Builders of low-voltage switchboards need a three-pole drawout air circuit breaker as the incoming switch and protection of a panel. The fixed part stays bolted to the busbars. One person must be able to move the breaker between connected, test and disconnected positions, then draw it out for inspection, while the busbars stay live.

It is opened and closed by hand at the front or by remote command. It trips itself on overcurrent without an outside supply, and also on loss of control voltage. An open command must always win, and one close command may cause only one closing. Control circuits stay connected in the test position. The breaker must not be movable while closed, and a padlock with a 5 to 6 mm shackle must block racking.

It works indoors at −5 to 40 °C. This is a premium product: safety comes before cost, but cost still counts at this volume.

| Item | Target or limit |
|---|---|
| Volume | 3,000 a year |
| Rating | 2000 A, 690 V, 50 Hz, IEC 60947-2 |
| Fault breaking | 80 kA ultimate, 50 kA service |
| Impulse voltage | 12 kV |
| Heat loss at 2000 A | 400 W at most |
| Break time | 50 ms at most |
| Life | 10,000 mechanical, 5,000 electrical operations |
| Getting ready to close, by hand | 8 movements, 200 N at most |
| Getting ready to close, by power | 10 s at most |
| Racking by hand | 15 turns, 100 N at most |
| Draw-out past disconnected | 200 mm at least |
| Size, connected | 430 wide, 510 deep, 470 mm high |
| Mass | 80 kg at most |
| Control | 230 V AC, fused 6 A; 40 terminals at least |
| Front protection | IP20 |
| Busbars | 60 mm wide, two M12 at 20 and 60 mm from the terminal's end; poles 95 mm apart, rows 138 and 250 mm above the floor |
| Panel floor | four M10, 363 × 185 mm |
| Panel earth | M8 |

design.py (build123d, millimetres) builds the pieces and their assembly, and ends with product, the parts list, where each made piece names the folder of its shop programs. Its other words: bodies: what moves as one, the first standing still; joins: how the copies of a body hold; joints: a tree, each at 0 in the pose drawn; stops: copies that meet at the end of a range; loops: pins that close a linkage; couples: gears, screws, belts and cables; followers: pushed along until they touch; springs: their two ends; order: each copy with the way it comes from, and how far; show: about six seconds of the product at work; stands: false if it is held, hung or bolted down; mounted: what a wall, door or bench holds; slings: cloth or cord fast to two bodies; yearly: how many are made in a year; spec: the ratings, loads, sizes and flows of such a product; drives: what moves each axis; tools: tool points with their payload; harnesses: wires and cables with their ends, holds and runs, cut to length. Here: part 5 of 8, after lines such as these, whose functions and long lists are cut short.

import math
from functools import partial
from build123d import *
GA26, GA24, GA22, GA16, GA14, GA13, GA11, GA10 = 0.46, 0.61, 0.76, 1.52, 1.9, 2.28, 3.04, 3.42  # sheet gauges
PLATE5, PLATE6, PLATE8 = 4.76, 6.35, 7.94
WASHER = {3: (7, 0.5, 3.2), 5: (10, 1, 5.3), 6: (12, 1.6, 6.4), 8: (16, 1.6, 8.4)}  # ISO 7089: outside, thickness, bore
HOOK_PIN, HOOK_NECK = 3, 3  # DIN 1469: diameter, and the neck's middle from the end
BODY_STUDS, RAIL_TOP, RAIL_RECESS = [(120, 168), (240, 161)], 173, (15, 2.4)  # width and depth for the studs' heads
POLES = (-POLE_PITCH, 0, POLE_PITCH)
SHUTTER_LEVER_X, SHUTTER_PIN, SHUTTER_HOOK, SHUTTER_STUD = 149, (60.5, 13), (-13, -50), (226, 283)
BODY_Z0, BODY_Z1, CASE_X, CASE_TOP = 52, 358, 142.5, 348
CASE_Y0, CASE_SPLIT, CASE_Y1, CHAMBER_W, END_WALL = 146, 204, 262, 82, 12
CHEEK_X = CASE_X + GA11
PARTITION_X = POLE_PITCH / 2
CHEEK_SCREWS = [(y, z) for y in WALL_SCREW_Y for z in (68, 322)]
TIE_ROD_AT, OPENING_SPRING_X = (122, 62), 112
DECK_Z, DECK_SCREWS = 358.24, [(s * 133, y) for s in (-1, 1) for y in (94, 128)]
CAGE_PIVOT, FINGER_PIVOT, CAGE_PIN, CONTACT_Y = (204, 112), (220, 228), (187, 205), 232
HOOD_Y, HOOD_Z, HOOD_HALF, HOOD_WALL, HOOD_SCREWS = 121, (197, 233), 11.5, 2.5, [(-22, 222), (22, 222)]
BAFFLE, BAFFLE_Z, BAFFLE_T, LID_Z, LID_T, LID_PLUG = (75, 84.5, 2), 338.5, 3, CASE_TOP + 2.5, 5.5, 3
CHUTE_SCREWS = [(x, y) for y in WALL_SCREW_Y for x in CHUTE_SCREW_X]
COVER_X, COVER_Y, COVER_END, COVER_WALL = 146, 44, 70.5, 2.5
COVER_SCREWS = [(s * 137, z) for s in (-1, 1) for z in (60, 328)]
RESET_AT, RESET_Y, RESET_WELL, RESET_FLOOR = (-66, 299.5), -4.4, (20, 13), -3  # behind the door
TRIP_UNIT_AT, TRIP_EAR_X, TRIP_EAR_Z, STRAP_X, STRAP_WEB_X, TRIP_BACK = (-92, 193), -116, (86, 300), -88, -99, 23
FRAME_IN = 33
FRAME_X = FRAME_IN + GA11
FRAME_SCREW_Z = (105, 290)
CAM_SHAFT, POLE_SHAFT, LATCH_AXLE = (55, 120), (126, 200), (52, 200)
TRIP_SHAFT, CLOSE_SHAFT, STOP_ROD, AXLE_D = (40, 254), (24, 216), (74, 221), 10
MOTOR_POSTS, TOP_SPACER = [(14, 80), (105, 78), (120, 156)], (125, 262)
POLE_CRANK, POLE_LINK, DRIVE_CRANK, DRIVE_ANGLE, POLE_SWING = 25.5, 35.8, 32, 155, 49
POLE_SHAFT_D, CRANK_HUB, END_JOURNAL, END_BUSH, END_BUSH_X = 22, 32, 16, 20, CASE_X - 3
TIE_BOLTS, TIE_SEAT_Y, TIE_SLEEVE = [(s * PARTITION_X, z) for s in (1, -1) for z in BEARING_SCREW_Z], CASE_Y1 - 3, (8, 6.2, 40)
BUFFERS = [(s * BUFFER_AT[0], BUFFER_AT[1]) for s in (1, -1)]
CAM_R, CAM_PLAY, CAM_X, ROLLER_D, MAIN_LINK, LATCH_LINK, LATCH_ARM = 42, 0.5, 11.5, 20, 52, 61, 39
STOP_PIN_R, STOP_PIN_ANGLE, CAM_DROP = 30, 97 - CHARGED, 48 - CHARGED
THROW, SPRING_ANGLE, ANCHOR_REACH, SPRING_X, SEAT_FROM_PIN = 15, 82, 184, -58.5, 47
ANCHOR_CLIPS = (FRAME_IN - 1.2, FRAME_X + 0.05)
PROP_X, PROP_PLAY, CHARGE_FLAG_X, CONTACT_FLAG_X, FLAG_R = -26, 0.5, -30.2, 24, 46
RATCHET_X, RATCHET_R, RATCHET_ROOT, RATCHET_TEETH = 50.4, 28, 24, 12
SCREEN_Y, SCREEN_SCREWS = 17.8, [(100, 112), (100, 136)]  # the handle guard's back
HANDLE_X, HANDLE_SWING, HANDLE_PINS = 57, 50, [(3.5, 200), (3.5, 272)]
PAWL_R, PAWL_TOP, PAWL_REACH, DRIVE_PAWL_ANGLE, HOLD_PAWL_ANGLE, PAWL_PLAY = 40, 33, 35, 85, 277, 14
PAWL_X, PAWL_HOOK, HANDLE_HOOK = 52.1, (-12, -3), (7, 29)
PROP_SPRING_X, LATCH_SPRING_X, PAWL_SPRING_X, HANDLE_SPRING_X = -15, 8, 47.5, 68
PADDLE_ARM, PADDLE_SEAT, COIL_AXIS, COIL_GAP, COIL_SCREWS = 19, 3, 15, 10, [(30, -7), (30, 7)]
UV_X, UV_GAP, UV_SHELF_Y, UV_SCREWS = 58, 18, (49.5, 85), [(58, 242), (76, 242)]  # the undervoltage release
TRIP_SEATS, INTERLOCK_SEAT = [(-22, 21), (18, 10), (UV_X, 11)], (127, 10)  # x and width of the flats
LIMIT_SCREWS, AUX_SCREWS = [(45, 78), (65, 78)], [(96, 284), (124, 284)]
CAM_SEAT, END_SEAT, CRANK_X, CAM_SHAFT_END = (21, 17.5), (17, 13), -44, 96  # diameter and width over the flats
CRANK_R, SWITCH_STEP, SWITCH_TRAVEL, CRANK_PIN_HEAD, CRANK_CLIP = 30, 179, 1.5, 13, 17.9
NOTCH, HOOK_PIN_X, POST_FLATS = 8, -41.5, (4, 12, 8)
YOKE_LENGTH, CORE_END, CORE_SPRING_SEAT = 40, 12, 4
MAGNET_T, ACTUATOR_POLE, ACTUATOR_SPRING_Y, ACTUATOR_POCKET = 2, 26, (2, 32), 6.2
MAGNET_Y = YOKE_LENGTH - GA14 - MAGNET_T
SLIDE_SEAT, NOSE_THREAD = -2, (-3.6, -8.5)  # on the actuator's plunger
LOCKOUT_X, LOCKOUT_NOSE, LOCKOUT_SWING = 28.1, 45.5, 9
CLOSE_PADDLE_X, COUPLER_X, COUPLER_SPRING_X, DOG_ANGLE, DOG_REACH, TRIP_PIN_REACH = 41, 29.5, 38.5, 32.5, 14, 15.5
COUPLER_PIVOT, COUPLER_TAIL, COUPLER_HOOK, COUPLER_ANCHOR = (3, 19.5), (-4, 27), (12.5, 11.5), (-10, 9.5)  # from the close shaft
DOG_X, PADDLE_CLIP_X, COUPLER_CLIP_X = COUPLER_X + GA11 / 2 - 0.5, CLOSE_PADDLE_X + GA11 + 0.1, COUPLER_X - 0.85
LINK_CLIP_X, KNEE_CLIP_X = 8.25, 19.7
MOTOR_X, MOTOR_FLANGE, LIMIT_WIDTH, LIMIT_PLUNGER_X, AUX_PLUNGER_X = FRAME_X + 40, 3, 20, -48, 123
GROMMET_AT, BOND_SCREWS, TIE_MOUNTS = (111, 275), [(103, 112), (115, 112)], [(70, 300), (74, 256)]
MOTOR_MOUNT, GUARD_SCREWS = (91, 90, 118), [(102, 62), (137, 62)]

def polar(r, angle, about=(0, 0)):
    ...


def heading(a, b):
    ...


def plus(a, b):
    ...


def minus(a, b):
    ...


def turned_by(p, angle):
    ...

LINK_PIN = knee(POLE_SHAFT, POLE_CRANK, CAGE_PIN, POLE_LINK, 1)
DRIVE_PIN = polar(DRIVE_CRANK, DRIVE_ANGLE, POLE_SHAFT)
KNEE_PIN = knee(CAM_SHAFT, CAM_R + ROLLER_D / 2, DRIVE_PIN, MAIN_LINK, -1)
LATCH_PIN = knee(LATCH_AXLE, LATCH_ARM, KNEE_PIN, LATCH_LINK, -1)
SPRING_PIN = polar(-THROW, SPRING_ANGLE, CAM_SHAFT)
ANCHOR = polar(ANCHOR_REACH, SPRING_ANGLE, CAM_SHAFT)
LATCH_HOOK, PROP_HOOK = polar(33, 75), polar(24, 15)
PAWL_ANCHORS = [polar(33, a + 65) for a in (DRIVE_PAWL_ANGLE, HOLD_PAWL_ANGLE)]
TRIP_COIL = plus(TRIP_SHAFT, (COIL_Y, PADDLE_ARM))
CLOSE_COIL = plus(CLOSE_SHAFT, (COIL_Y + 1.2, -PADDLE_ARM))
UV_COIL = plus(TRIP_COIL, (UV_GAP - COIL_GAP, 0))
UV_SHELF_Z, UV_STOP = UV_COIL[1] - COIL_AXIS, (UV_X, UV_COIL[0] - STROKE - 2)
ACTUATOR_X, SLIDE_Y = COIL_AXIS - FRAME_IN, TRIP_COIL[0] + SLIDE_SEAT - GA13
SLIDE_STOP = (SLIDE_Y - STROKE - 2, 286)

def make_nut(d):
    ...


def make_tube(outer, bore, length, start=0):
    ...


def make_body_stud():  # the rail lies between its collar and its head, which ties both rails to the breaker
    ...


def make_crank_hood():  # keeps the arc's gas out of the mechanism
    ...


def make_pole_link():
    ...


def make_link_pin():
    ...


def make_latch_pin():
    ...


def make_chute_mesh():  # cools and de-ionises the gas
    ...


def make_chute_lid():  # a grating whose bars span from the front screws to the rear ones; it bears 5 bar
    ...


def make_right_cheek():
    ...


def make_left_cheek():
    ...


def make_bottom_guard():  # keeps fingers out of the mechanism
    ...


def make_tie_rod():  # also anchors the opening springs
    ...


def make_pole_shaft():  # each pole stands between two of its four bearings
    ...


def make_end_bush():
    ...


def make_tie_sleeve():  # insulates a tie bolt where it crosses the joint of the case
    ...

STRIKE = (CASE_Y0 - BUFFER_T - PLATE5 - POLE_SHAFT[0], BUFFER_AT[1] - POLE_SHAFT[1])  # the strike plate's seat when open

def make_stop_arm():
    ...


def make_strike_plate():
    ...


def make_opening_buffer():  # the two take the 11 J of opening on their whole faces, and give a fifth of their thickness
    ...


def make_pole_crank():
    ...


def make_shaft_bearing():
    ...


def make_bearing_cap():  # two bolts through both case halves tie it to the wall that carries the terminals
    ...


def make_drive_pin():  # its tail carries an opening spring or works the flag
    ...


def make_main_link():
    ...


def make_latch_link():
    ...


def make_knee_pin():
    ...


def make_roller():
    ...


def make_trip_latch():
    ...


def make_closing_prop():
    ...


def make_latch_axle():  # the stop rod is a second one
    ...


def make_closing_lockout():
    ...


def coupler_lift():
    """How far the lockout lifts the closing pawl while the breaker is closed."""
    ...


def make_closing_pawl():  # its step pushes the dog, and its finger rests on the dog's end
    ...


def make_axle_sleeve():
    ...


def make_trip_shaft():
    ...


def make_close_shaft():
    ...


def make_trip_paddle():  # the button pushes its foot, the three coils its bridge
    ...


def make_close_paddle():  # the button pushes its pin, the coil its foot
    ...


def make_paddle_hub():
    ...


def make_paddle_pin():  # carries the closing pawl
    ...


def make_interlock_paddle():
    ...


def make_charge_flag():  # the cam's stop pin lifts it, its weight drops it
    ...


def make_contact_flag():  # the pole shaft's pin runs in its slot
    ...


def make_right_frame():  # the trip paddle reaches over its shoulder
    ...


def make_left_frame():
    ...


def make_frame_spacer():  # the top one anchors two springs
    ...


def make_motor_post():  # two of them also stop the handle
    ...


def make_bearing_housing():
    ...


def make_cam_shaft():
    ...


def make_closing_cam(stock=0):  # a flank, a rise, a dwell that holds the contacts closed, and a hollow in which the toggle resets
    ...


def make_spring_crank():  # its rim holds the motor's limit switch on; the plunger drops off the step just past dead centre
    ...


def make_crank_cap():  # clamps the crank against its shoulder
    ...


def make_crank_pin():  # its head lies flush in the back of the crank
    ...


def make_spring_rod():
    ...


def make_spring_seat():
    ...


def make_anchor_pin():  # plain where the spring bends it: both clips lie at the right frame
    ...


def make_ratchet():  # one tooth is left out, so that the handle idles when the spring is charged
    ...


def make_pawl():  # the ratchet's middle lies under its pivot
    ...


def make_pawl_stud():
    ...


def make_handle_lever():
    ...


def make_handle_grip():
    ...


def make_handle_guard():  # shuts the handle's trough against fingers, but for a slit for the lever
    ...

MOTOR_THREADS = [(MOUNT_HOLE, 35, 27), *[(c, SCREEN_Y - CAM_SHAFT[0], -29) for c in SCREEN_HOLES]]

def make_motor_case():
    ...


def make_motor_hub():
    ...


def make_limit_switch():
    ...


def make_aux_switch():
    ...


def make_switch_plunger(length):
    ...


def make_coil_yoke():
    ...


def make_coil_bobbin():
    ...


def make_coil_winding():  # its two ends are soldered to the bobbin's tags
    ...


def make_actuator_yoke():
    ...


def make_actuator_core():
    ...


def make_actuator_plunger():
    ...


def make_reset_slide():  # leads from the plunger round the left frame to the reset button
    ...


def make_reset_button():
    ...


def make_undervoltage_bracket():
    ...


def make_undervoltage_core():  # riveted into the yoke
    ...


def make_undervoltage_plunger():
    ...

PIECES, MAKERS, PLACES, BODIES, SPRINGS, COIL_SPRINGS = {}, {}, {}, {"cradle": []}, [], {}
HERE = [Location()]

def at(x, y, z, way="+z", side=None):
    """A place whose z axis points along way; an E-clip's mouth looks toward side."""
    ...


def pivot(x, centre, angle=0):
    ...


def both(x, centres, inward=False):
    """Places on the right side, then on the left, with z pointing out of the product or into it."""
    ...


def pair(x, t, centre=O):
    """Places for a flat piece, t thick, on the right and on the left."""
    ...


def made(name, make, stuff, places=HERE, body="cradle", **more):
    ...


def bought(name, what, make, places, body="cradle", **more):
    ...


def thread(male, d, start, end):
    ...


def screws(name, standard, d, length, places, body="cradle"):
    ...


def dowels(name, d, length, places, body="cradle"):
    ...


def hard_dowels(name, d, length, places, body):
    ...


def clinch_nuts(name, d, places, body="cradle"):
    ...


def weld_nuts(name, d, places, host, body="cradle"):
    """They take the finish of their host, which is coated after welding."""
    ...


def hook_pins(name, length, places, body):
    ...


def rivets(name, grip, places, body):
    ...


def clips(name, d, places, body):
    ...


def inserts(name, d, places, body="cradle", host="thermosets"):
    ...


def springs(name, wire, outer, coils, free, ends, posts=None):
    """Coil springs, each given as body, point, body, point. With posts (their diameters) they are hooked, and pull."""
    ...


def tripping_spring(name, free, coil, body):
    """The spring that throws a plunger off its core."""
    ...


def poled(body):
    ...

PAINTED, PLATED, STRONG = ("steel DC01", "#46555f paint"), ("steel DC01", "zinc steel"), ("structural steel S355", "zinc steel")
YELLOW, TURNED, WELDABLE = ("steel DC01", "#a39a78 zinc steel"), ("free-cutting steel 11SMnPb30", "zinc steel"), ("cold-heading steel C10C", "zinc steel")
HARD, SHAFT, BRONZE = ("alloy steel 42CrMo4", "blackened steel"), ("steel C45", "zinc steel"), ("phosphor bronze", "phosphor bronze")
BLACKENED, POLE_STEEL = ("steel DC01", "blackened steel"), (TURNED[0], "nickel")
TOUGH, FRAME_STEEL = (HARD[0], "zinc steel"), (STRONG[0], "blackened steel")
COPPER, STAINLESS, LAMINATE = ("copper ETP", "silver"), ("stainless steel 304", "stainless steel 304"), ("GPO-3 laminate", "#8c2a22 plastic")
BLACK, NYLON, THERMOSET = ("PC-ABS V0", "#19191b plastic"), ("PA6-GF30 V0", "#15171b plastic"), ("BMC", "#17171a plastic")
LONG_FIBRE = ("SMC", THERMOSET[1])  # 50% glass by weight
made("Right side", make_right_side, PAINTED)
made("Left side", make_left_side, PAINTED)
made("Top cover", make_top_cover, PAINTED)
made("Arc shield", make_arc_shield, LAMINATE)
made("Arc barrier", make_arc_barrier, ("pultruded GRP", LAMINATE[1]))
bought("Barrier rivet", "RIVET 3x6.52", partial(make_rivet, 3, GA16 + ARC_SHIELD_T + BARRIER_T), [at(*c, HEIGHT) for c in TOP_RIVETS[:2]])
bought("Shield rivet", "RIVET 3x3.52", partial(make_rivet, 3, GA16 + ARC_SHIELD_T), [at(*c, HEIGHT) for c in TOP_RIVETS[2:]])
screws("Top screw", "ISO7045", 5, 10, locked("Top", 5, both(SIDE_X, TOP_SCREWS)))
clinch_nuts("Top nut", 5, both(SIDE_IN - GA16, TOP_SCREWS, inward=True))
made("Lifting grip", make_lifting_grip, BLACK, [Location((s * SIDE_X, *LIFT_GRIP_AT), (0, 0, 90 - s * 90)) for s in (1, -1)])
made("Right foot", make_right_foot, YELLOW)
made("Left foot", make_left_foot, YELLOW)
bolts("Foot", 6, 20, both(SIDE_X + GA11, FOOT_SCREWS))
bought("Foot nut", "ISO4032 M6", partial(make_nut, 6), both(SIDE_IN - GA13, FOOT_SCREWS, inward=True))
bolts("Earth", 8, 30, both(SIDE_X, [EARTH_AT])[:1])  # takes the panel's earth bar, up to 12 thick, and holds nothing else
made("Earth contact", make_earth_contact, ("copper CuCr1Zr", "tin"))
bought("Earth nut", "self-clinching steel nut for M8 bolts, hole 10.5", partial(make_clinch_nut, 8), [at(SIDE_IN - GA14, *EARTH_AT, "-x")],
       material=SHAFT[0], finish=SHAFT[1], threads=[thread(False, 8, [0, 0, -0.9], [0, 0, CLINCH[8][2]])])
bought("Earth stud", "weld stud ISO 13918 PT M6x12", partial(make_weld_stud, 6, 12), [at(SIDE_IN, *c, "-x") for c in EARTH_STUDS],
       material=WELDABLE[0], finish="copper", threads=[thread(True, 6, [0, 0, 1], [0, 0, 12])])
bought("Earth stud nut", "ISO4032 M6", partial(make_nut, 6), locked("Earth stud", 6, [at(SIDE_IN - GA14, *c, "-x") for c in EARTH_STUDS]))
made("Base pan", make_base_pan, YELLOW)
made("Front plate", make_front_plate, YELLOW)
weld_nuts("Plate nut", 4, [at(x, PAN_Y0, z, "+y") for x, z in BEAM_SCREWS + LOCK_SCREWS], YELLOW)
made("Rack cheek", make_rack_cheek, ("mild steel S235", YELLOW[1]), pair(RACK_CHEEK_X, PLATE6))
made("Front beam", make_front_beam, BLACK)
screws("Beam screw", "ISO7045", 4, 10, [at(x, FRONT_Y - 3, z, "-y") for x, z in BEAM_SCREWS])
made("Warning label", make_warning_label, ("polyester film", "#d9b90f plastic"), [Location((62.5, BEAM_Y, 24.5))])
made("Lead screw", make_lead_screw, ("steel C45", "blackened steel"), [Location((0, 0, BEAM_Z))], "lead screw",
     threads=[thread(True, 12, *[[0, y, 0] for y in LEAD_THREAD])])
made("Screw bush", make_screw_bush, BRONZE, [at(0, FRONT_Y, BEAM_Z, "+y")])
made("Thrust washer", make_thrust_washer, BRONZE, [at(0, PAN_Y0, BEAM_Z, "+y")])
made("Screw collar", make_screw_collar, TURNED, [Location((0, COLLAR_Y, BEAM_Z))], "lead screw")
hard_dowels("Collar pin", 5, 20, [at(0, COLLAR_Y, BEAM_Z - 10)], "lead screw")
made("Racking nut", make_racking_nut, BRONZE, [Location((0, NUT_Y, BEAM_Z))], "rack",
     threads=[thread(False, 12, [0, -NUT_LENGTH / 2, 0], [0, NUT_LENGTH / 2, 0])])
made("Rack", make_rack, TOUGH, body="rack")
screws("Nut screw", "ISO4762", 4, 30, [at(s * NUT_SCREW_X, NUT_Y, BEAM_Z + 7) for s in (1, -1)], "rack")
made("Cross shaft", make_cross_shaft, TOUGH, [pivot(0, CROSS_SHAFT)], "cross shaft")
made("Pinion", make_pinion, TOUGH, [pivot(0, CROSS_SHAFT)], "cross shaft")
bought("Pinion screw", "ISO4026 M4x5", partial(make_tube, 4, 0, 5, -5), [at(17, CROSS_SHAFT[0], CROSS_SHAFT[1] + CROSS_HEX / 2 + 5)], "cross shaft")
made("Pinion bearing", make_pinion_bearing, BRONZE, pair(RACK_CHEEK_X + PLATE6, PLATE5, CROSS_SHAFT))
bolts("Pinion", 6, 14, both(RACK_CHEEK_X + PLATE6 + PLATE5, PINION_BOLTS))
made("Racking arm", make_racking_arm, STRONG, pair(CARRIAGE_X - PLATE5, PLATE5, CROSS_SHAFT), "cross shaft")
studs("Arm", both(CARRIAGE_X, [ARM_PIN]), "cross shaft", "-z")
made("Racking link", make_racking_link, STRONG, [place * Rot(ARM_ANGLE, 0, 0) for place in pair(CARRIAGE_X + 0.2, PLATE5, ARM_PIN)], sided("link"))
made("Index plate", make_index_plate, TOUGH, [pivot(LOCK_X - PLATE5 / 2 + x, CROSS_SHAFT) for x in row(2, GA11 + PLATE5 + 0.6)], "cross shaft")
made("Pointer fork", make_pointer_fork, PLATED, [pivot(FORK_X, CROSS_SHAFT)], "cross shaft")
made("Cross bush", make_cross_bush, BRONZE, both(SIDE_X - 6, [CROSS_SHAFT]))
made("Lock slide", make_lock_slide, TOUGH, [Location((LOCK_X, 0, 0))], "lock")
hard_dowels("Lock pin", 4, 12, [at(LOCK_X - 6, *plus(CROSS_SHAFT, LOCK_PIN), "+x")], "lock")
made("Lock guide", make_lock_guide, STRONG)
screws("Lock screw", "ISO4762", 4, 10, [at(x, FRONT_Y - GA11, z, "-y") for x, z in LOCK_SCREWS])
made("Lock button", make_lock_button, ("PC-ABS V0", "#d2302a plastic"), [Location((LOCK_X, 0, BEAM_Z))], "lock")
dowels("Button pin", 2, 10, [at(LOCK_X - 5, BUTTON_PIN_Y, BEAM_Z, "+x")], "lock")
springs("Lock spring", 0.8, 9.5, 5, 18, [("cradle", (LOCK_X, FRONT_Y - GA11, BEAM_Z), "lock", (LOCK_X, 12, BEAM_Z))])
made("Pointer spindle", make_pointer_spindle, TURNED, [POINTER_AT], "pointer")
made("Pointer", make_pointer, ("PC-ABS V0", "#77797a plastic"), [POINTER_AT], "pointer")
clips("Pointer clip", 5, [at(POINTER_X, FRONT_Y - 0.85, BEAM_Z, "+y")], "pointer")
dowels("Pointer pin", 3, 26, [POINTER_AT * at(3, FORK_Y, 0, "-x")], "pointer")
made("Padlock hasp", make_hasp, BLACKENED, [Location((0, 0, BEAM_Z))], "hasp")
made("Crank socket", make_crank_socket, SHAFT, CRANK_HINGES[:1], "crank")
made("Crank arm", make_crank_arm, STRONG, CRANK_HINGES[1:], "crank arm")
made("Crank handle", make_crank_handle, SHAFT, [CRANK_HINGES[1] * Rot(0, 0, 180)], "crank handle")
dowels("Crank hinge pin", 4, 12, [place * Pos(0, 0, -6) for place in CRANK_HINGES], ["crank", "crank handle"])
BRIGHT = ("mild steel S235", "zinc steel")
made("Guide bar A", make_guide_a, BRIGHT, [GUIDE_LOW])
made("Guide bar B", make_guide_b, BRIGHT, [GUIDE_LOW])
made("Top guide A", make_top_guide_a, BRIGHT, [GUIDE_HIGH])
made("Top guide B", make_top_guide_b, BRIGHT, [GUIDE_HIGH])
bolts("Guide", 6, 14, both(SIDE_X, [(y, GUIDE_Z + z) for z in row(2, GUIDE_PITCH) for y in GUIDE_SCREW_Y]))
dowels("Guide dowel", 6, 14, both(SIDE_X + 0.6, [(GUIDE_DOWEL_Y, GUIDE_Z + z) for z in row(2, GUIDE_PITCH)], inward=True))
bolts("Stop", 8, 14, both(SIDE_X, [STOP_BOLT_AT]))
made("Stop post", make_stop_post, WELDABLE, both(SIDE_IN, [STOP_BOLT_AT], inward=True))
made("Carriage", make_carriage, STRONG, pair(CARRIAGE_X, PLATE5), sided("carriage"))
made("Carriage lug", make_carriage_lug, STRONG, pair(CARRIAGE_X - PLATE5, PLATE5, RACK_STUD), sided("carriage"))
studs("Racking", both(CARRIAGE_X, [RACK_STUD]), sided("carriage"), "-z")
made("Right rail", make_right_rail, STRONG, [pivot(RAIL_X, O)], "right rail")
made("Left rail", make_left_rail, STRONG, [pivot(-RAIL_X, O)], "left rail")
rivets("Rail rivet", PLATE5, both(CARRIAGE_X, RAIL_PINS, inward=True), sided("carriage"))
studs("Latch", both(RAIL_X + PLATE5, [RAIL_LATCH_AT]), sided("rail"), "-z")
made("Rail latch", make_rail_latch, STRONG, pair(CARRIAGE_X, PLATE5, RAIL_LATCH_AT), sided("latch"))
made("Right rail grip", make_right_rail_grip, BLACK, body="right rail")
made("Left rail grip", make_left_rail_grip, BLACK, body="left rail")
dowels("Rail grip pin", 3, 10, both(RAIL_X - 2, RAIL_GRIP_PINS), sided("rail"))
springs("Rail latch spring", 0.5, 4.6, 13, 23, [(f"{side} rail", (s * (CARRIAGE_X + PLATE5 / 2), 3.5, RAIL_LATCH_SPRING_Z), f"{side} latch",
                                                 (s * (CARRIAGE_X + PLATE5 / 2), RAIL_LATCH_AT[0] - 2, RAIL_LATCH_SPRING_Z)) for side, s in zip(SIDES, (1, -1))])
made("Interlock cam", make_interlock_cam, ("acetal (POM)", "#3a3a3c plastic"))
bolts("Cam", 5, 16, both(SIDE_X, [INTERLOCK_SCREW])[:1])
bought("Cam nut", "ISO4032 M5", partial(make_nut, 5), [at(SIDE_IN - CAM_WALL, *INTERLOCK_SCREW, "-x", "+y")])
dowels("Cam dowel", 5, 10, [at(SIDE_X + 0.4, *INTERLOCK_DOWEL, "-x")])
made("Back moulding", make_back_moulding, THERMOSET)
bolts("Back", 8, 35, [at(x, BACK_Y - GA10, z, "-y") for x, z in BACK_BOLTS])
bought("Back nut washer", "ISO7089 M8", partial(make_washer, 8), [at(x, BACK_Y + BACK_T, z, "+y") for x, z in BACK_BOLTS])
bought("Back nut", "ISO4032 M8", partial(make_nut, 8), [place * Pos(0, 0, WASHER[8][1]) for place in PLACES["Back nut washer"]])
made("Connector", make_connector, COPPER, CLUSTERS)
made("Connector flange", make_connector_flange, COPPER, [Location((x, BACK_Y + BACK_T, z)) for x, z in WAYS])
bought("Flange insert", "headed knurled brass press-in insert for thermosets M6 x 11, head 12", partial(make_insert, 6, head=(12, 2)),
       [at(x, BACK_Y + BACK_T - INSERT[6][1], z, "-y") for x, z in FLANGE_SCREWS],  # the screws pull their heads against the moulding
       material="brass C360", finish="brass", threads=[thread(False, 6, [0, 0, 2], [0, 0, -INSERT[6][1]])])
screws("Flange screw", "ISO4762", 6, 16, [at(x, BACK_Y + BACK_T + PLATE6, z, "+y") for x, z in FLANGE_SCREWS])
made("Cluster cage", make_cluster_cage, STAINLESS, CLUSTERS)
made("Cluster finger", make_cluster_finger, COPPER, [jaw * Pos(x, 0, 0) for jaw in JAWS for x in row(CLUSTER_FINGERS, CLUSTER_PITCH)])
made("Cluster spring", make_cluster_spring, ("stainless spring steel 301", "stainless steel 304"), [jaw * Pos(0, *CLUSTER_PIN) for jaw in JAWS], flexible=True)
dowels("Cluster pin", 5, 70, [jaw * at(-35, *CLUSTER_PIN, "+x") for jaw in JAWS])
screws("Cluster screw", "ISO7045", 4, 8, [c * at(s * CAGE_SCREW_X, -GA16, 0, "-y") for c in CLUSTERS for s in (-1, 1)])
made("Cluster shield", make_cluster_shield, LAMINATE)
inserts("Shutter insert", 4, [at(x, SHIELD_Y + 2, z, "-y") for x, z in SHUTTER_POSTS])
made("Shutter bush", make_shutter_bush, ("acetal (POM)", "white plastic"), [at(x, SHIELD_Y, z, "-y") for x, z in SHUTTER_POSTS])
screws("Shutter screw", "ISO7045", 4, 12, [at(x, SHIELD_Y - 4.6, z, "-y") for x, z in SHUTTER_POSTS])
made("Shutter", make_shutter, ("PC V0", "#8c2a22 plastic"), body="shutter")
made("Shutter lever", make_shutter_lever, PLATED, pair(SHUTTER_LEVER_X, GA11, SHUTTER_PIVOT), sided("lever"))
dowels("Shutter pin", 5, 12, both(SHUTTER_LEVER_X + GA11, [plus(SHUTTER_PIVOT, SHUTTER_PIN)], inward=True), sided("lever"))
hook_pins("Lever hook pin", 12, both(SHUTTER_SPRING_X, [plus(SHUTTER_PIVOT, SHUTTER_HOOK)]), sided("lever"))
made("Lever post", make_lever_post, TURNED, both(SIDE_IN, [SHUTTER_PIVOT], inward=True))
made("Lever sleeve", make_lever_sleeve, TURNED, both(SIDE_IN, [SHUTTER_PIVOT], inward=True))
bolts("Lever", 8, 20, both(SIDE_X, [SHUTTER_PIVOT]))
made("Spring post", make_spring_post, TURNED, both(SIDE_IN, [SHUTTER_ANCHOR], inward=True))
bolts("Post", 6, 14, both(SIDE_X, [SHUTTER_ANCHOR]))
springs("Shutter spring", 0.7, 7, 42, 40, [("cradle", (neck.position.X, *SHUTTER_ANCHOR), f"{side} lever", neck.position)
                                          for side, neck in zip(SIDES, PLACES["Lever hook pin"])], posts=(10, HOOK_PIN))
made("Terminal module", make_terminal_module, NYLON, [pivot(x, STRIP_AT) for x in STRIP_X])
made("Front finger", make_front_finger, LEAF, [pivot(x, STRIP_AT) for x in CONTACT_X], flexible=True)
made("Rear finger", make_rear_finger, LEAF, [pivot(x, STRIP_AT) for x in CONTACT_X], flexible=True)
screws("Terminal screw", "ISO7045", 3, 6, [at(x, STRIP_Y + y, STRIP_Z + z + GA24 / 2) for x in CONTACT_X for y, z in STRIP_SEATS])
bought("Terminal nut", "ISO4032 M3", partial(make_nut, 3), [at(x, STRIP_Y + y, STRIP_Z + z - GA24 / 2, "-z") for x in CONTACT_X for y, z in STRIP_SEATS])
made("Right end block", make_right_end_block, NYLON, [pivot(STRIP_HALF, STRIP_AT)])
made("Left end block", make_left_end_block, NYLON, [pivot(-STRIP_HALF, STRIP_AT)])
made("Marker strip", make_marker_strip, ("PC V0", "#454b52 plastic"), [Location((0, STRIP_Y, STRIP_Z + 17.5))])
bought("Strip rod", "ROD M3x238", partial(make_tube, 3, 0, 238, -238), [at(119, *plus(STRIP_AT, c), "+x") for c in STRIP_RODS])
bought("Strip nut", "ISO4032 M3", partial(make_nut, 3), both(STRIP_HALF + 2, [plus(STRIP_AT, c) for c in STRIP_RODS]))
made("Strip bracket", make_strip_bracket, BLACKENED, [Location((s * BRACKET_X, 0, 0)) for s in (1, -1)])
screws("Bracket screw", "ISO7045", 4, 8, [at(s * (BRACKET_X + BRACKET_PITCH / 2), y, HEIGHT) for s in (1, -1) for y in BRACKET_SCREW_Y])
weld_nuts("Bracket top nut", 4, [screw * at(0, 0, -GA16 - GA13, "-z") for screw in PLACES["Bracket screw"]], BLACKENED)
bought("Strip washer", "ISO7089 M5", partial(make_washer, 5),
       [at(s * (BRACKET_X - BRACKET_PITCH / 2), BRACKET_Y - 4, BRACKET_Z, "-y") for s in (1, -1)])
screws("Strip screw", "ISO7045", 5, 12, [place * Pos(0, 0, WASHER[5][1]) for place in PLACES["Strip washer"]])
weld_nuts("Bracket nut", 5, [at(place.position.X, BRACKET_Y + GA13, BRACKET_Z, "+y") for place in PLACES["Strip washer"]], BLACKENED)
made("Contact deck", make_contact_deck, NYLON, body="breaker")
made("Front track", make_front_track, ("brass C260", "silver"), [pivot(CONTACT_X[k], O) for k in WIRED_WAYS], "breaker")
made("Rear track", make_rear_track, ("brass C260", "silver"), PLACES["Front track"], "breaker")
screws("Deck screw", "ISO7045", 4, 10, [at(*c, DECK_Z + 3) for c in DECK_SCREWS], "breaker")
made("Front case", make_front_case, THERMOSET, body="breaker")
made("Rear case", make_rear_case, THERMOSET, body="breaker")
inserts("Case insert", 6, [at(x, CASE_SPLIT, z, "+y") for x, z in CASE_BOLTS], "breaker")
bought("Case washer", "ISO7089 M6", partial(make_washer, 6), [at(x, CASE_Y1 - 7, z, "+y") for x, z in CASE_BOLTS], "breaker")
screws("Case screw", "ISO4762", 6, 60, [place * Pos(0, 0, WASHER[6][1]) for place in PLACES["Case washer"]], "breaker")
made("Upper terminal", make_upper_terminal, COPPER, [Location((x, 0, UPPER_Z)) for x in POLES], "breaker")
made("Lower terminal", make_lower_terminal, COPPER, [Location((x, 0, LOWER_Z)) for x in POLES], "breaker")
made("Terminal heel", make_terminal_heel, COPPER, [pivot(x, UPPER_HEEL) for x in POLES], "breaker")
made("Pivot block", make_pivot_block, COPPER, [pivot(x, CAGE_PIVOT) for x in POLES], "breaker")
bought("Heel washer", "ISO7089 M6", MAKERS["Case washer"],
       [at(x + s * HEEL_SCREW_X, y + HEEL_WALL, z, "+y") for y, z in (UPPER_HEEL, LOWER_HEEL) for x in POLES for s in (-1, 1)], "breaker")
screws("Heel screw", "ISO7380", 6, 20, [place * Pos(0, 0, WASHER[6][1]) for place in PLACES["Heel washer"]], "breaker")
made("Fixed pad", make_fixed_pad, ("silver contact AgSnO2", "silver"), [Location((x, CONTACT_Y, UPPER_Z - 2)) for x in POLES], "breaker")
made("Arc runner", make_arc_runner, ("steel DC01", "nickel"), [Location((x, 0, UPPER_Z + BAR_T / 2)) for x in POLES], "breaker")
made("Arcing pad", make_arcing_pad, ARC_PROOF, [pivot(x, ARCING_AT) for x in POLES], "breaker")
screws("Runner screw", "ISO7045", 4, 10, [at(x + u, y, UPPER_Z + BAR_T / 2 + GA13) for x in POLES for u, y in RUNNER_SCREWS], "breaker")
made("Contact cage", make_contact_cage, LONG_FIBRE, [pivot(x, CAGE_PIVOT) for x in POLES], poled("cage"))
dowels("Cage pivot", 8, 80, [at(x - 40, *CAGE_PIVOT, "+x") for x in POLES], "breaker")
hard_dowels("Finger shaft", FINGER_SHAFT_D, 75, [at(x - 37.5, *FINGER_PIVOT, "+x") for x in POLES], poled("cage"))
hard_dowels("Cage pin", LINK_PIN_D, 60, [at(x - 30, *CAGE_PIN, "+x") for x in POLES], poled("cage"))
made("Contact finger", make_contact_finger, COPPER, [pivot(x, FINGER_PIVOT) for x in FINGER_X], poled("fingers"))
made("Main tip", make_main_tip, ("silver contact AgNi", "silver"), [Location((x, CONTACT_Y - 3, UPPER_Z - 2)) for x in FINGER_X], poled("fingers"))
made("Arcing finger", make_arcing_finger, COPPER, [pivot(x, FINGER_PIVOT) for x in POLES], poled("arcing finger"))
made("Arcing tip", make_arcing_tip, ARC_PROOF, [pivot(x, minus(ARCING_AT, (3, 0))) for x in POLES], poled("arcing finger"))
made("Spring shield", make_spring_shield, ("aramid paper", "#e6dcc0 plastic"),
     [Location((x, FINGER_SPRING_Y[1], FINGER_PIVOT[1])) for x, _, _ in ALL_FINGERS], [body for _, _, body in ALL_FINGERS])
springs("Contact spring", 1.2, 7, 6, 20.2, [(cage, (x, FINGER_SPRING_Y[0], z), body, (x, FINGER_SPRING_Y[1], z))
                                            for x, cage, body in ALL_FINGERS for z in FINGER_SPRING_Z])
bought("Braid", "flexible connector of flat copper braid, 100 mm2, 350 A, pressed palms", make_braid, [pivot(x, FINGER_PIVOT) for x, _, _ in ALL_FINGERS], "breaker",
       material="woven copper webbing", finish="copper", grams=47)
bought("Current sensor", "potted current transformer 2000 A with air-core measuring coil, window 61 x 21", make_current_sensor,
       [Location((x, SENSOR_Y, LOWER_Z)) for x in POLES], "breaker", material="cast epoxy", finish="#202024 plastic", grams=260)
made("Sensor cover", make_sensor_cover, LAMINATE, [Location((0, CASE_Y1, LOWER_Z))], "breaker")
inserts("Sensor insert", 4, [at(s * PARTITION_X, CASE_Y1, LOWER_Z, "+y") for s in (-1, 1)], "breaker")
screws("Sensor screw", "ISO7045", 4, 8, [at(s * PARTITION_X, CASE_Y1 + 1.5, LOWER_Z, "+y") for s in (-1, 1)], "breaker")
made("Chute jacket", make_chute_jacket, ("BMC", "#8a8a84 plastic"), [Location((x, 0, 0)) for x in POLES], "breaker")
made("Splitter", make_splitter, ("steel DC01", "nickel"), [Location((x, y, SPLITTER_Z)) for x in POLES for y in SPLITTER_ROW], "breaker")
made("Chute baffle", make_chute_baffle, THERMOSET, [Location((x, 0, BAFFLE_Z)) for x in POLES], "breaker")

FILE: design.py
bought("Chute mesh", "filter pad of knitted stainless wire mesh, 75 x 84.5 x 6", make_chute_mesh, PLACES["Chute baffle"], "breaker",
       material=STAINLESS[0], finish=STAINLESS[1], grams=70)
made("Chute lid", make_chute_lid, LONG_FIBRE, [Location((x, 0, LID_Z)) for x in POLES], "breaker")
inserts("Chute insert", 4, [at(x + u, y, CASE_TOP) for u, y in CHUTE_SCREWS for x in POLES], "breaker")
screws("Chute screw", "ISO7380", 4, 12, [at(x + u, y, LID_Z + LID_T - 2.2) for u, y in CHUTE_SCREWS for x in POLES], "breaker")
made("Right cheek", make_right_cheek, PLATED, body="breaker")
made("Left cheek", make_left_cheek, PLATED, body="breaker")
made("Body stud", make_body_stud, STRONG, both(CHEEK_X, BODY_STUDS), "breaker")
dowels("Shutter stud", 6, 10, both(CASE_X + 0.1, [SHUTTER_STUD]), "breaker")
CHEEK_NUTS = [at(x, COVER_END + GA11, z, "+y") for x, z in COVER_SCREWS] + [at(*c, DECK_Z - GA11, "-z") for c in DECK_SCREWS]
weld_nuts("Cheek nut", 4, sorted(CHEEK_NUTS, key=lambda place: -place.position.X), PLATED, "breaker")
inserts("Cheek insert", 5, both(CASE_X, CHEEK_SCREWS[:2]) + both(CASE_X, CHEEK_SCREWS[2:]), "breaker")
screws("Cheek screw", "ISO7380", 5, 12, both(CHEEK_X, [*CHEEK_SCREWS, TIE_ROD_AT]), "breaker")
made("Tie rod", make_tie_rod, TURNED, [at(0, *TIE_ROD_AT, "+x")], "breaker")
made("Bottom guard", make_bottom_guard, PLATED, body="breaker")
clinch_nuts("Guard nut", 5, both(CASE_X - GA16, GUARD_SCREWS, inward=True), "breaker")
screws("Guard screw", "ISO7380", 5, 8, both(CHEEK_X, GUARD_SCREWS), "breaker")

# Pole shaft and toggle
FORK = (PLATE6 + PLATE5) / 2 + 0.2  # from the middle of a link to that of the plate on either side
CASE_FRONT = [(s * PARTITION_X, z) for s in (1, -1) for z in FRAME_SCREW_Z]
made("Pole shaft", make_pole_shaft, STRONG, [at(0, *POLE_SHAFT, "+x")], "pole shaft")
made("Pole crank", make_pole_crank, STRONG, [pivot(x + s * FORK, POLE_SHAFT) for x in POLES for s in (-1, 1)], "pole shaft")
made("Shaft bearing", make_shaft_bearing, BRONZE, [pivot(s * PARTITION_X, POLE_SHAFT) for s in (1, -1)], "breaker")
made("Bearing cap", make_bearing_cap, BRONZE, [pivot(s * PARTITION_X, POLE_SHAFT, 180) for s in (1, -1)], "breaker")
inserts("Mechanism insert", 6, [at(x, CASE_Y0, z, "-y") for x, z in CASE_FRONT], "breaker")
made("Tie sleeve", make_tie_sleeve, ("filament-wound GRP", "#b9b25c plastic"), [at(x, CASE_SPLIT, z, "+y") for x, z in TIE_BOLTS], "breaker")
bought("Tie washer", "large washer ISO 7093 M6", partial(make_tube, 18, 6.4, WASHER[6][1]), [at(x, TIE_SEAT_Y, z, "+y") for x, z in TIE_BOLTS], "breaker",
       material=PLATED[0], finish=PLATED[1])

screws("Bearing screw", "ISO4762", 6, 150, [place * Pos(0, 0, WASHER[6][1]) for place in PLACES["Tie washer"]], "breaker")
made("End bush", make_end_bush, BRONZE, both(END_BUSH_X, [POLE_SHAFT]), "breaker")
made("Stop arm", make_stop_arm, STRONG, [pivot(x, POLE_SHAFT, -POLE_SWING) for x, _ in BUFFERS], "pole shaft")
made("Strike plate", make_strike_plate, STRONG, [place * Pos(0, *STRIKE) for place in PLACES["Stop arm"]], "pole shaft")
made("Opening buffer", make_opening_buffer, ("rubber PU", "black rubber"), [Location((x, CASE_Y0, z)) for x, z in BUFFERS], "breaker")
made("Pole link", make_pole_link, ("G10 laminate", "#b9b25c plastic"), [pivot(x, LINK_PIN, heading(LINK_PIN, CAGE_PIN)) for x in POLES], poled("link"))
made("Link pin", make_link_pin, HARD, [at(x, *LINK_PIN, "+x") for x in POLES], poled("link"))
clips("Link clip", 7, [at(x + LINK_CLIP_X, *LINK_PIN, "+x") for x in POLES], poled("link"))
made("Crank hood", make_crank_hood, THERMOSET, [Location((x, 0, 0)) for x in POLES], "breaker")
inserts("Hood insert", 4, [at(x + u, CASE_Y0, z, "-y") for x in POLES for u, z in HOOD_SCREWS], "breaker")
screws("Hood screw", "ISO7045", 4, 10, [place * Pos(0, 0, HOOD_WALL) for place in PLACES["Hood insert"]], "breaker")
DRIVE_PINS = [at(x, *DRIVE_PIN, "-x" if x < 0 else "+x") for x in POLES]
made("Drive pin", make_drive_pin, HARD, DRIVE_PINS, "pole shaft")
clips("Drive clip", 6, [place * Pos(0, 0, LINK_CLIP_X) for place in DRIVE_PINS], "pole shaft")
springs("Opening spring", 2.2, 14, 36, 104, [("breaker", (s * OPENING_SPRING_X, *TIE_ROD_AT), "pole shaft", (s * OPENING_SPRING_X, *DRIVE_PIN))
                                            for s in (1, -1)], posts=(10, 8))
made("Main link", make_main_link, HARD, [pivot(0, KNEE_PIN, heading(KNEE_PIN, DRIVE_PIN))], "main link")
made("Knee pin", make_knee_pin, HARD, [at(0, *KNEE_PIN, "+x")], "main link")
clips("Knee clip", 6, [at(KNEE_CLIP_X, *KNEE_PIN, "+x")], "main link")
made("Roller", make_roller, ("bearing steel 100Cr6", "steel"), both(8.3, [KNEE_PIN]), "main link")
made("Latch link", make_latch_link, HARD, [pivot(s * FORK, LATCH_PIN, heading(LATCH_PIN, KNEE_PIN)) for s in (1, -1)], "latch link")
made("Latch pin", make_latch_pin, HARD, [at(0, *LATCH_PIN, "+x")], "latch link")
clips("Latch clip", 6, [at(LINK_CLIP_X, *LATCH_PIN, "+x", "+y")], "latch link")
made("Trip latch", make_trip_latch, HARD, [pivot(0, LATCH_AXLE)], "trip latch")
made("Closing prop", make_closing_prop, HARD, [pivot(PROP_X, LATCH_AXLE)], "prop")
LATCH_HOOKS = [(LATCH_SPRING_X, *plus(LATCH_AXLE, LATCH_HOOK)), (PROP_SPRING_X, *plus(LATCH_AXLE, PROP_HOOK))]
hook_pins("Latch hook pin", 14, [at(*neck, "+x") for neck in LATCH_HOOKS], ["trip latch", "prop"])
springs("Latch spring", 1, 8, 36, 48, [("breaker", (LATCH_SPRING_X, *TOP_SPACER), "trip latch", LATCH_HOOKS[0])], posts=(10, HOOK_PIN))
springs("Prop spring", 0.8, 7, 52, 52, [("breaker", (PROP_SPRING_X, *TOP_SPACER), "prop", LATCH_HOOKS[1])], posts=(10, HOOK_PIN))
made("Latch axle", make_latch_axle, HARD, [at(0, *LATCH_AXLE, "+x")], "breaker")
made("Axle sleeve", make_axle_sleeve, TURNED, [at(PROP_X + PLATE5 + 0.15, *LATCH_AXLE, "+x")], "breaker")
made("Stop rod", make_latch_axle, HARD, [at(0, *STOP_ROD, "+x")], "breaker", folder="latch_axle")
made("Closing lockout", make_closing_lockout, PLATED, [pivot(LOCKOUT_X, LATCH_AXLE, LOCKOUT_SWING)], "lockout")
made("Charge flag", make_charge_flag, ("PC-ABS V0", "#3b3a22 plastic"), [pivot(CHARGE_FLAG_X, LATCH_AXLE)], "charge flag")
made("Contact flag", make_contact_flag, ("PC-ABS V0", "#1d2233 plastic"), [pivot(CONTACT_FLAG_X, LATCH_AXLE)], "contact flag")
made("Trip shaft", make_trip_shaft, HARD, [pivot(0, TRIP_SHAFT)], "trip shaft")
made("Close shaft", make_close_shaft, HARD, [pivot(0, CLOSE_SHAFT)], "close shaft")
HALF_SHAFTS = ["trip shaft", "close shaft"]
made("Trip paddle", make_trip_paddle, PLATED, [pivot(0, plus(TRIP_SHAFT, (PADDLE_SEAT, 0)))], "trip shaft")
COUPLER_AT, COUPLER_LIFT = plus(CLOSE_SHAFT, COUPLER_PIVOT), coupler_lift()
COUPLER_HOOKS = [(COUPLER_SPRING_X, *c) for c in (plus(CLOSE_SHAFT, COUPLER_ANCHOR), plus(COUPLER_AT, turned_by(minus(COUPLER_HOOK, COUPLER_PIVOT), COUPLER_LIFT)))]
made("Close paddle", make_close_paddle, PLATED, [pivot(CLOSE_PADDLE_X, CLOSE_SHAFT)], "close paddle")
made("Paddle hub", make_paddle_hub, BRIGHT, [at(0, *CLOSE_SHAFT, "+x")], "close paddle")
made("Paddle pin", make_paddle_pin, STRONG, [at(0, *COUPLER_AT, "+x")], "close paddle")
made("Closing pawl", make_closing_pawl, HARD, [pivot(COUPLER_X, COUPLER_AT, COUPLER_LIFT)], "closing pawl")
clips("Closing pawl clip", 4, [at(COUPLER_CLIP_X, *COUPLER_AT, "+x")], "close paddle")
hook_pins("Coupler anchor pin", 8, [at(*COUPLER_HOOKS[0], "+x")], "breaker")
hook_pins("Coupler hook pin", 12, [at(*COUPLER_HOOKS[1], "+x")], "closing pawl")
springs("Coupler spring", 0.5, 4.2, 18, 16, [("breaker", COUPLER_HOOKS[0], "closing pawl", COUPLER_HOOKS[1])], posts=(HOOK_PIN, HOOK_PIN))  # also returns the paddle
hard_dowels("Closing dog", 4, 18, [pivot(DOG_X, polar(DOG_REACH, DOG_ANGLE, CLOSE_SHAFT), DOG_ANGLE + 90)], "close shaft")
dowels("Trip pin", 4, 20, [at(DOG_X, TRIP_SHAFT[0] - TRIP_PIN_REACH, TRIP_SHAFT[1], "+y")], "trip shaft")
made("Interlock paddle", make_interlock_paddle, PLATED, [pivot(INTERLOCK_SEAT[0], plus(TRIP_SHAFT, (0, -PADDLE_SEAT)))], "trip shaft")
screws("Paddle screw", "ISO7045", 3, 8, [
    at(INTERLOCK_SEAT[0], *plus(TRIP_SHAFT, (0, -PADDLE_SEAT - GA14)), "-z"),
    *[at(x, *plus(TRIP_SHAFT, (PADDLE_SEAT + GA14, 0)), "+y") for x, _ in TRIP_SEATS]], "trip shaft")
clips("Shaft clip", 8, both(FRAME_X + 0.1, [TRIP_SHAFT]) + [at(PADDLE_CLIP_X, *CLOSE_SHAFT, "+x"), at(-FRAME_X - 0.1, *CLOSE_SHAFT, "-x")], HALF_SHAFTS)
SHAFT_HOOKS = [(HOOK_PIN_X, y + 11.5, z) for y, z in (TRIP_SHAFT, CLOSE_SHAFT)]
hook_pins("Shaft hook pin", 18, [at(*neck, "+y") for neck in SHAFT_HOOKS], HALF_SHAFTS)
springs("Shaft spring", 0.6, 6, 28, 27, [("close shaft", SHAFT_HOOKS[1], "trip shaft", SHAFT_HOOKS[0])], posts=(5.8, 5.8))

# Frames and charging gear
made("Right frame", make_right_frame, FRAME_STEEL, body="breaker")
made("Left frame", make_left_frame, FRAME_STEEL, body="breaker")
screws("Frame screw", "ISO4762", 6, 12, [at(x, CASE_Y0 - GA11, z, "-y") for x, z in CASE_FRONT], "breaker")
made("Frame spacer", make_frame_spacer, TURNED, [at(0, *c, "+x") for c in (*MOTOR_POSTS, TOP_SPACER)], "breaker",
     threads=[thread(False, 6, [0, 0, s * FRAME_IN], [0, 0, s * (FRAME_IN - 13)]) for s in (-1, 1)])
screws("Spacer screw", "ISO7380", 6, 12, [at(-FRAME_X, *c, "-x") for c in (*MOTOR_POSTS, TOP_SPACER)] + [at(FRAME_X, *TOP_SPACER, "+x")], "breaker")
made("Bearing housing", make_bearing_housing, TURNED, both(FRAME_IN, [CAM_SHAFT]), "breaker")
bought("Outer ring", "BEARING 6003", partial(make_tube, 35, 23.2, 10), both(FRAME_IN - 2, [CAM_SHAFT]), "breaker")
bought("Inner ring", "BEARING 6003", partial(make_tube, 22.8, 17, 10), both(FRAME_IN - 2, [CAM_SHAFT]), "cam shaft")
made("Cam shaft", make_cam_shaft, HARD, [pivot(0, CAM_SHAFT)], "cam shaft")
made("Closing cam", make_closing_cam, HARD, pair(CAM_X, PLATE8, CAM_SHAFT), "cam shaft")
hard_dowels("Stop pin", 8, 18, [at(-CAM_X - 1, *polar(STOP_PIN_R, STOP_PIN_ANGLE, CAM_SHAFT), "-x")], "cam shaft")
made("Spring crank", make_spring_crank, HARD, [pivot(CRANK_X - PLATE8, CAM_SHAFT)], "cam shaft")
made("Crank pin", make_crank_pin, HARD, [at(CRANK_X, *SPRING_PIN, "-x")], "cam shaft")
clips("Crank clip", 8, [at(CRANK_X - CRANK_CLIP, *SPRING_PIN, "-x", "+z")], "cam shaft")
made("Crank cap", make_crank_cap, TOUGH, [at(CRANK_X - PLATE8, *CAM_SHAFT, "-x")], "cam shaft")
screws("Crank screw", "ISO10642", 5, 10, [at(CRANK_X - PLATE8 - GA11, *CAM_SHAFT, "-x")], "cam shaft")
made("Spring rod", make_spring_rod, STRONG, [pivot(SPRING_X, SPRING_PIN, SPRING_ANGLE)], "spring rod")
SEATS = (SEAT_FROM_PIN, ANCHOR_REACH + THROW - 6 - PLATE5)
made("Spring seat", make_spring_seat, STRONG, [pivot(SPRING_X, polar(d, SPRING_ANGLE, SPRING_PIN), SPRING_ANGLE) for d in SEATS], ["spring rod", "spring seat"])
springs("Closing spring", 6.5, 38, 12, 146.5, [("spring rod", (SPRING_X, *polar(SEATS[0] + PLATE5, SPRING_ANGLE, SPRING_PIN)),
                                                "spring seat", (SPRING_X, *polar(SEATS[1], SPRING_ANGLE, SPRING_PIN)))])
made("Anchor pin", make_anchor_pin, HARD, [at(0, *ANCHOR, "+x")], "breaker")
clips("Anchor clip", 9, [at(x, *ANCHOR, "+x") for x in ANCHOR_CLIPS], "breaker")
made("Ratchet", make_ratchet, HARD, [pivot(RATCHET_X, CAM_SHAFT)], "cam shaft")
PAWL_ANGLES, PAWL_BODIES = (DRIVE_PAWL_ANGLE, HOLD_PAWL_ANGLE), ["drive pawl", "holding pawl"]
PAWL_PIVOTS = [polar(PAWL_R, a, CAM_SHAFT) for a in PAWL_ANGLES]
PAWL_HOOKS = [plus(c, turned_by(PAWL_HOOK, a - 90)) for c, a in zip(PAWL_PIVOTS, PAWL_ANGLES)]
made("Pawl", make_pawl, HARD, [pivot(PAWL_X, c, a - 90) for c, a in zip(PAWL_PIVOTS, PAWL_ANGLES)], PAWL_BODIES)
hook_pins("Pawl hook pin", 12, [at(PAWL_SPRING_X, *c, "-x") for c in PAWL_HOOKS], PAWL_BODIES)
hook_pins("Pawl anchor pin", 18, [at(PAWL_SPRING_X, *plus(CAM_SHAFT, c), way) for c, way in zip(PAWL_ANCHORS, ("-x", "+x"))], ["handle", "breaker"])
springs("Pawl spring", 0.5, 4.6, 24, 19, [(body, (PAWL_SPRING_X, *plus(CAM_SHAFT, a)), pawl, (PAWL_SPRING_X, *b))
                                          for body, a, pawl, b in zip(("handle", "breaker"), PAWL_ANCHORS, PAWL_BODIES, PAWL_HOOKS)],
        posts=(HOOK_PIN, HOOK_PIN))
rivets("Pawl rivet", PLATE5, [at(HANDLE_X, *PAWL_PIVOTS[0], "-x")], "handle")
made("Pawl stud", make_pawl_stud, FRAME_STEEL, [at(FRAME_X, *PAWL_PIVOTS[1], "+x")], "breaker")
clips("Pawl clip", 8, [at(PAWL_X + PLATE5 + 0.1, *PAWL_PIVOTS[1], "+x", "+z")], "breaker")
GRIP_X = HANDLE_X + PLATE5 / 2
made("Handle lever", make_handle_lever, STRONG, [pivot(HANDLE_X, CAM_SHAFT)], "handle")
made("Handle grip", make_handle_grip, ("PA6-GF30 V0", "#5e1a12 plastic"), [pivot(GRIP_X, CAM_SHAFT)], "handle")
dowels("Handle pin", 3, 18, [at(GRIP_X - 9, *c, "+x") for c in HANDLE_PINS], "handle")
HANDLE_NECK = (HANDLE_SPRING_X, *plus(CAM_SHAFT, HANDLE_HOOK))
hook_pins("Handle hook pin", 14, [at(*HANDLE_NECK, "+x")], "handle")
springs("Handle spring", 1, 9, 30, 43, [("breaker", (HANDLE_SPRING_X, *MOTOR_POSTS[2]), "handle", HANDLE_NECK)], posts=(10, HOOK_PIN))

made("Motor post", make_motor_post, ("steel C45", "blackened steel"), [at(FRAME_X, *c, "+x") for c in MOTOR_POSTS], "breaker",
     threads=[thread(True, 6, [0, 0, -2], [0, 0, -12]), thread(False, 6, [0, 0, 40], [0, 0, 27])])
MOTOR = "charging gear motor 230 V 85 W, 7 rpm, 40 Nm, gearbox with freewheel output"
bought("Motor case", MOTOR, make_motor_case, [pivot(MOTOR_X, CAM_SHAFT)], "breaker", material="aluminium A380", finish="zinc steel", grams=1900,
       threads=[thread(False, 4, [x, start, z], [x, end, z]) for (x, z), start, end in MOTOR_THREADS])
bought("Motor hub", MOTOR, make_motor_hub, [pivot(0, CAM_SHAFT)], "cam shaft", material="steel C45", finish="blackened steel", grams=110)
screws("Motor screw", "ISO4762", 6, 12, [at(MOTOR_X + MOTOR_FLANGE, *c, "+x") for c in MOTOR_POSTS], "breaker")
made("Handle guard", make_handle_guard, BLACKENED, body="breaker")
screws("Handle guard screw", "ISO7045", 4, 8, [at(x, SCREEN_Y - GA16, z, "-y") for x, z in SCREEN_SCREWS], "breaker")
LIMIT, AUX = "plunger limit switch, 1 break and 1 make contact, 250 V 10 A", "plunger auxiliary switch, 3 make and 2 break contacts, 250 V 6 A"
bought("Limit switch", LIMIT, make_limit_switch, HERE, "breaker", material="PBT-GF30 V0", finish="black plastic", grams=16)
bought("Limit plunger", LIMIT, partial(make_switch_plunger, 10), [at(LIMIT_PLUNGER_X, CAM_SHAFT[0], CAM_SHAFT[1] - CRANK_R - 10)], "limit plunger",
       material="acetal (POM)", finish="red plastic", grams=1)
screws("Limit screw", "ISO4762", 3, 25, [at(-FRAME_X - LIMIT_WIDTH, *c, "-x") for c in LIMIT_SCREWS], "breaker")
bought("Auxiliary switch", AUX, make_aux_switch, HERE, "breaker", material="PBT-GF30 V0", finish="#55585c plastic", grams=140)
bought("Auxiliary plunger", AUX, partial(make_switch_plunger, 26), [at(AUX_PLUNGER_X, DRIVE_PIN[0], DRIVE_PIN[1] + 4)], "auxiliary plunger",
       material="acetal (POM)", finish="red plastic", grams=2)
screws("Auxiliary screw", "ISO7045", 4, 10, [at(x, CASE_Y0 - 4, z, "-y") for x, z in AUX_SCREWS], "breaker")
inserts("Accessory insert", 4, [at(x, CASE_Y0, z, "-y") for x, z in (*AUX_SCREWS, *TIE_MOUNTS, *[(STRAP_X, z) for z in TRIP_EAR_Z])], "breaker")

# Trip actuator
ACTUATOR = Location((ACTUATOR_X, *TRIP_COIL), (0, 180, 0))
made("Actuator yoke", make_actuator_yoke, PLATED, [ACTUATOR], "breaker")
made("Actuator winding", make_coil_winding, ("copper winding", "copper"), [ACTUATOR], "breaker")
bought("Actuator magnet", f"MAGNET 10x{MAGNET_T}", partial(make_tube, 10, 0, MAGNET_T), [ACTUATOR * at(0, MAGNET_Y, 0, "+y")], "breaker")
made("Actuator core", make_actuator_core, POLE_STEEL, [ACTUATOR], "breaker")
made("Actuator plunger", make_actuator_plunger, POLE_STEEL, [ACTUATOR], "trip actuator", threads=[thread(True, 4, *[[0, y, 0] for y in NOSE_THREAD])])
tripping_spring("Actuator spring", 60, ACTUATOR, "trip actuator")
made("Reset slide", make_reset_slide, STAINLESS, body="trip actuator")
bought("Slide nut", "ISO4032 M4", partial(make_nut, 4), [at(ACTUATOR_X, SLIDE_Y, TRIP_COIL[1], "-y", "+x")], "trip actuator")
dowels("Slide stop", 4, 10, [at(-FRAME_X, *SLIDE_STOP, "+x")], "breaker")
made("Reset button", make_reset_button, ("PC-ABS V0", "#d2302a plastic"), [Location((RESET_AT[0], RESET_Y, RESET_AT[1]))], "trip actuator")

# Undervoltage release
UV, UV_BODY = Location((UV_X, *UV_COIL), (0, 90, 0)), "undervoltage release"
UV_YOKE = UV * Location((0, YOKE_LENGTH, 0), (180, 0, 0))
made("Undervoltage bracket", make_undervoltage_bracket, PLATED, body="breaker")
made("Undervoltage winding", make_coil_winding, ("copper winding", "copper"), [UV], "breaker")
made("Undervoltage core", make_undervoltage_core, (WELDABLE[0], "nickel"), [UV], "breaker", set=True)
made("Undervoltage plunger", make_undervoltage_plunger, POLE_STEEL, [UV], UV_BODY)
tripping_spring("Undervoltage spring", 53, UV, UV_BODY)
dowels("Undervoltage stop", 4, 16, [at(*UV_STOP, UV_COIL[1] - 2.5, "-z")], "breaker")
screws("Undervoltage screw", "ISO7045", 3, 6, [at(FRAME_X + GA11, *c, "+x") for c in UV_SCREWS], "breaker")

# Shunt trip and closing coil, and what they share with the other two coils
SOLENOIDS = [Location((-ACTUATOR_X, *TRIP_COIL)), Location((FRAME_X + COIL_AXIS, *CLOSE_COIL), (0, 180, 0))]
COILS, PLUNGERS = [ACTUATOR, *SOLENOIDS, UV], ["shunt trip", "closing coil"]
made("Coil yoke", make_coil_yoke, PLATED, [*SOLENOIDS, UV_YOKE], "breaker")
made("Coil bobbin", make_coil_bobbin, ("PBT-GF30 V0", "white plastic"), COILS, "breaker")
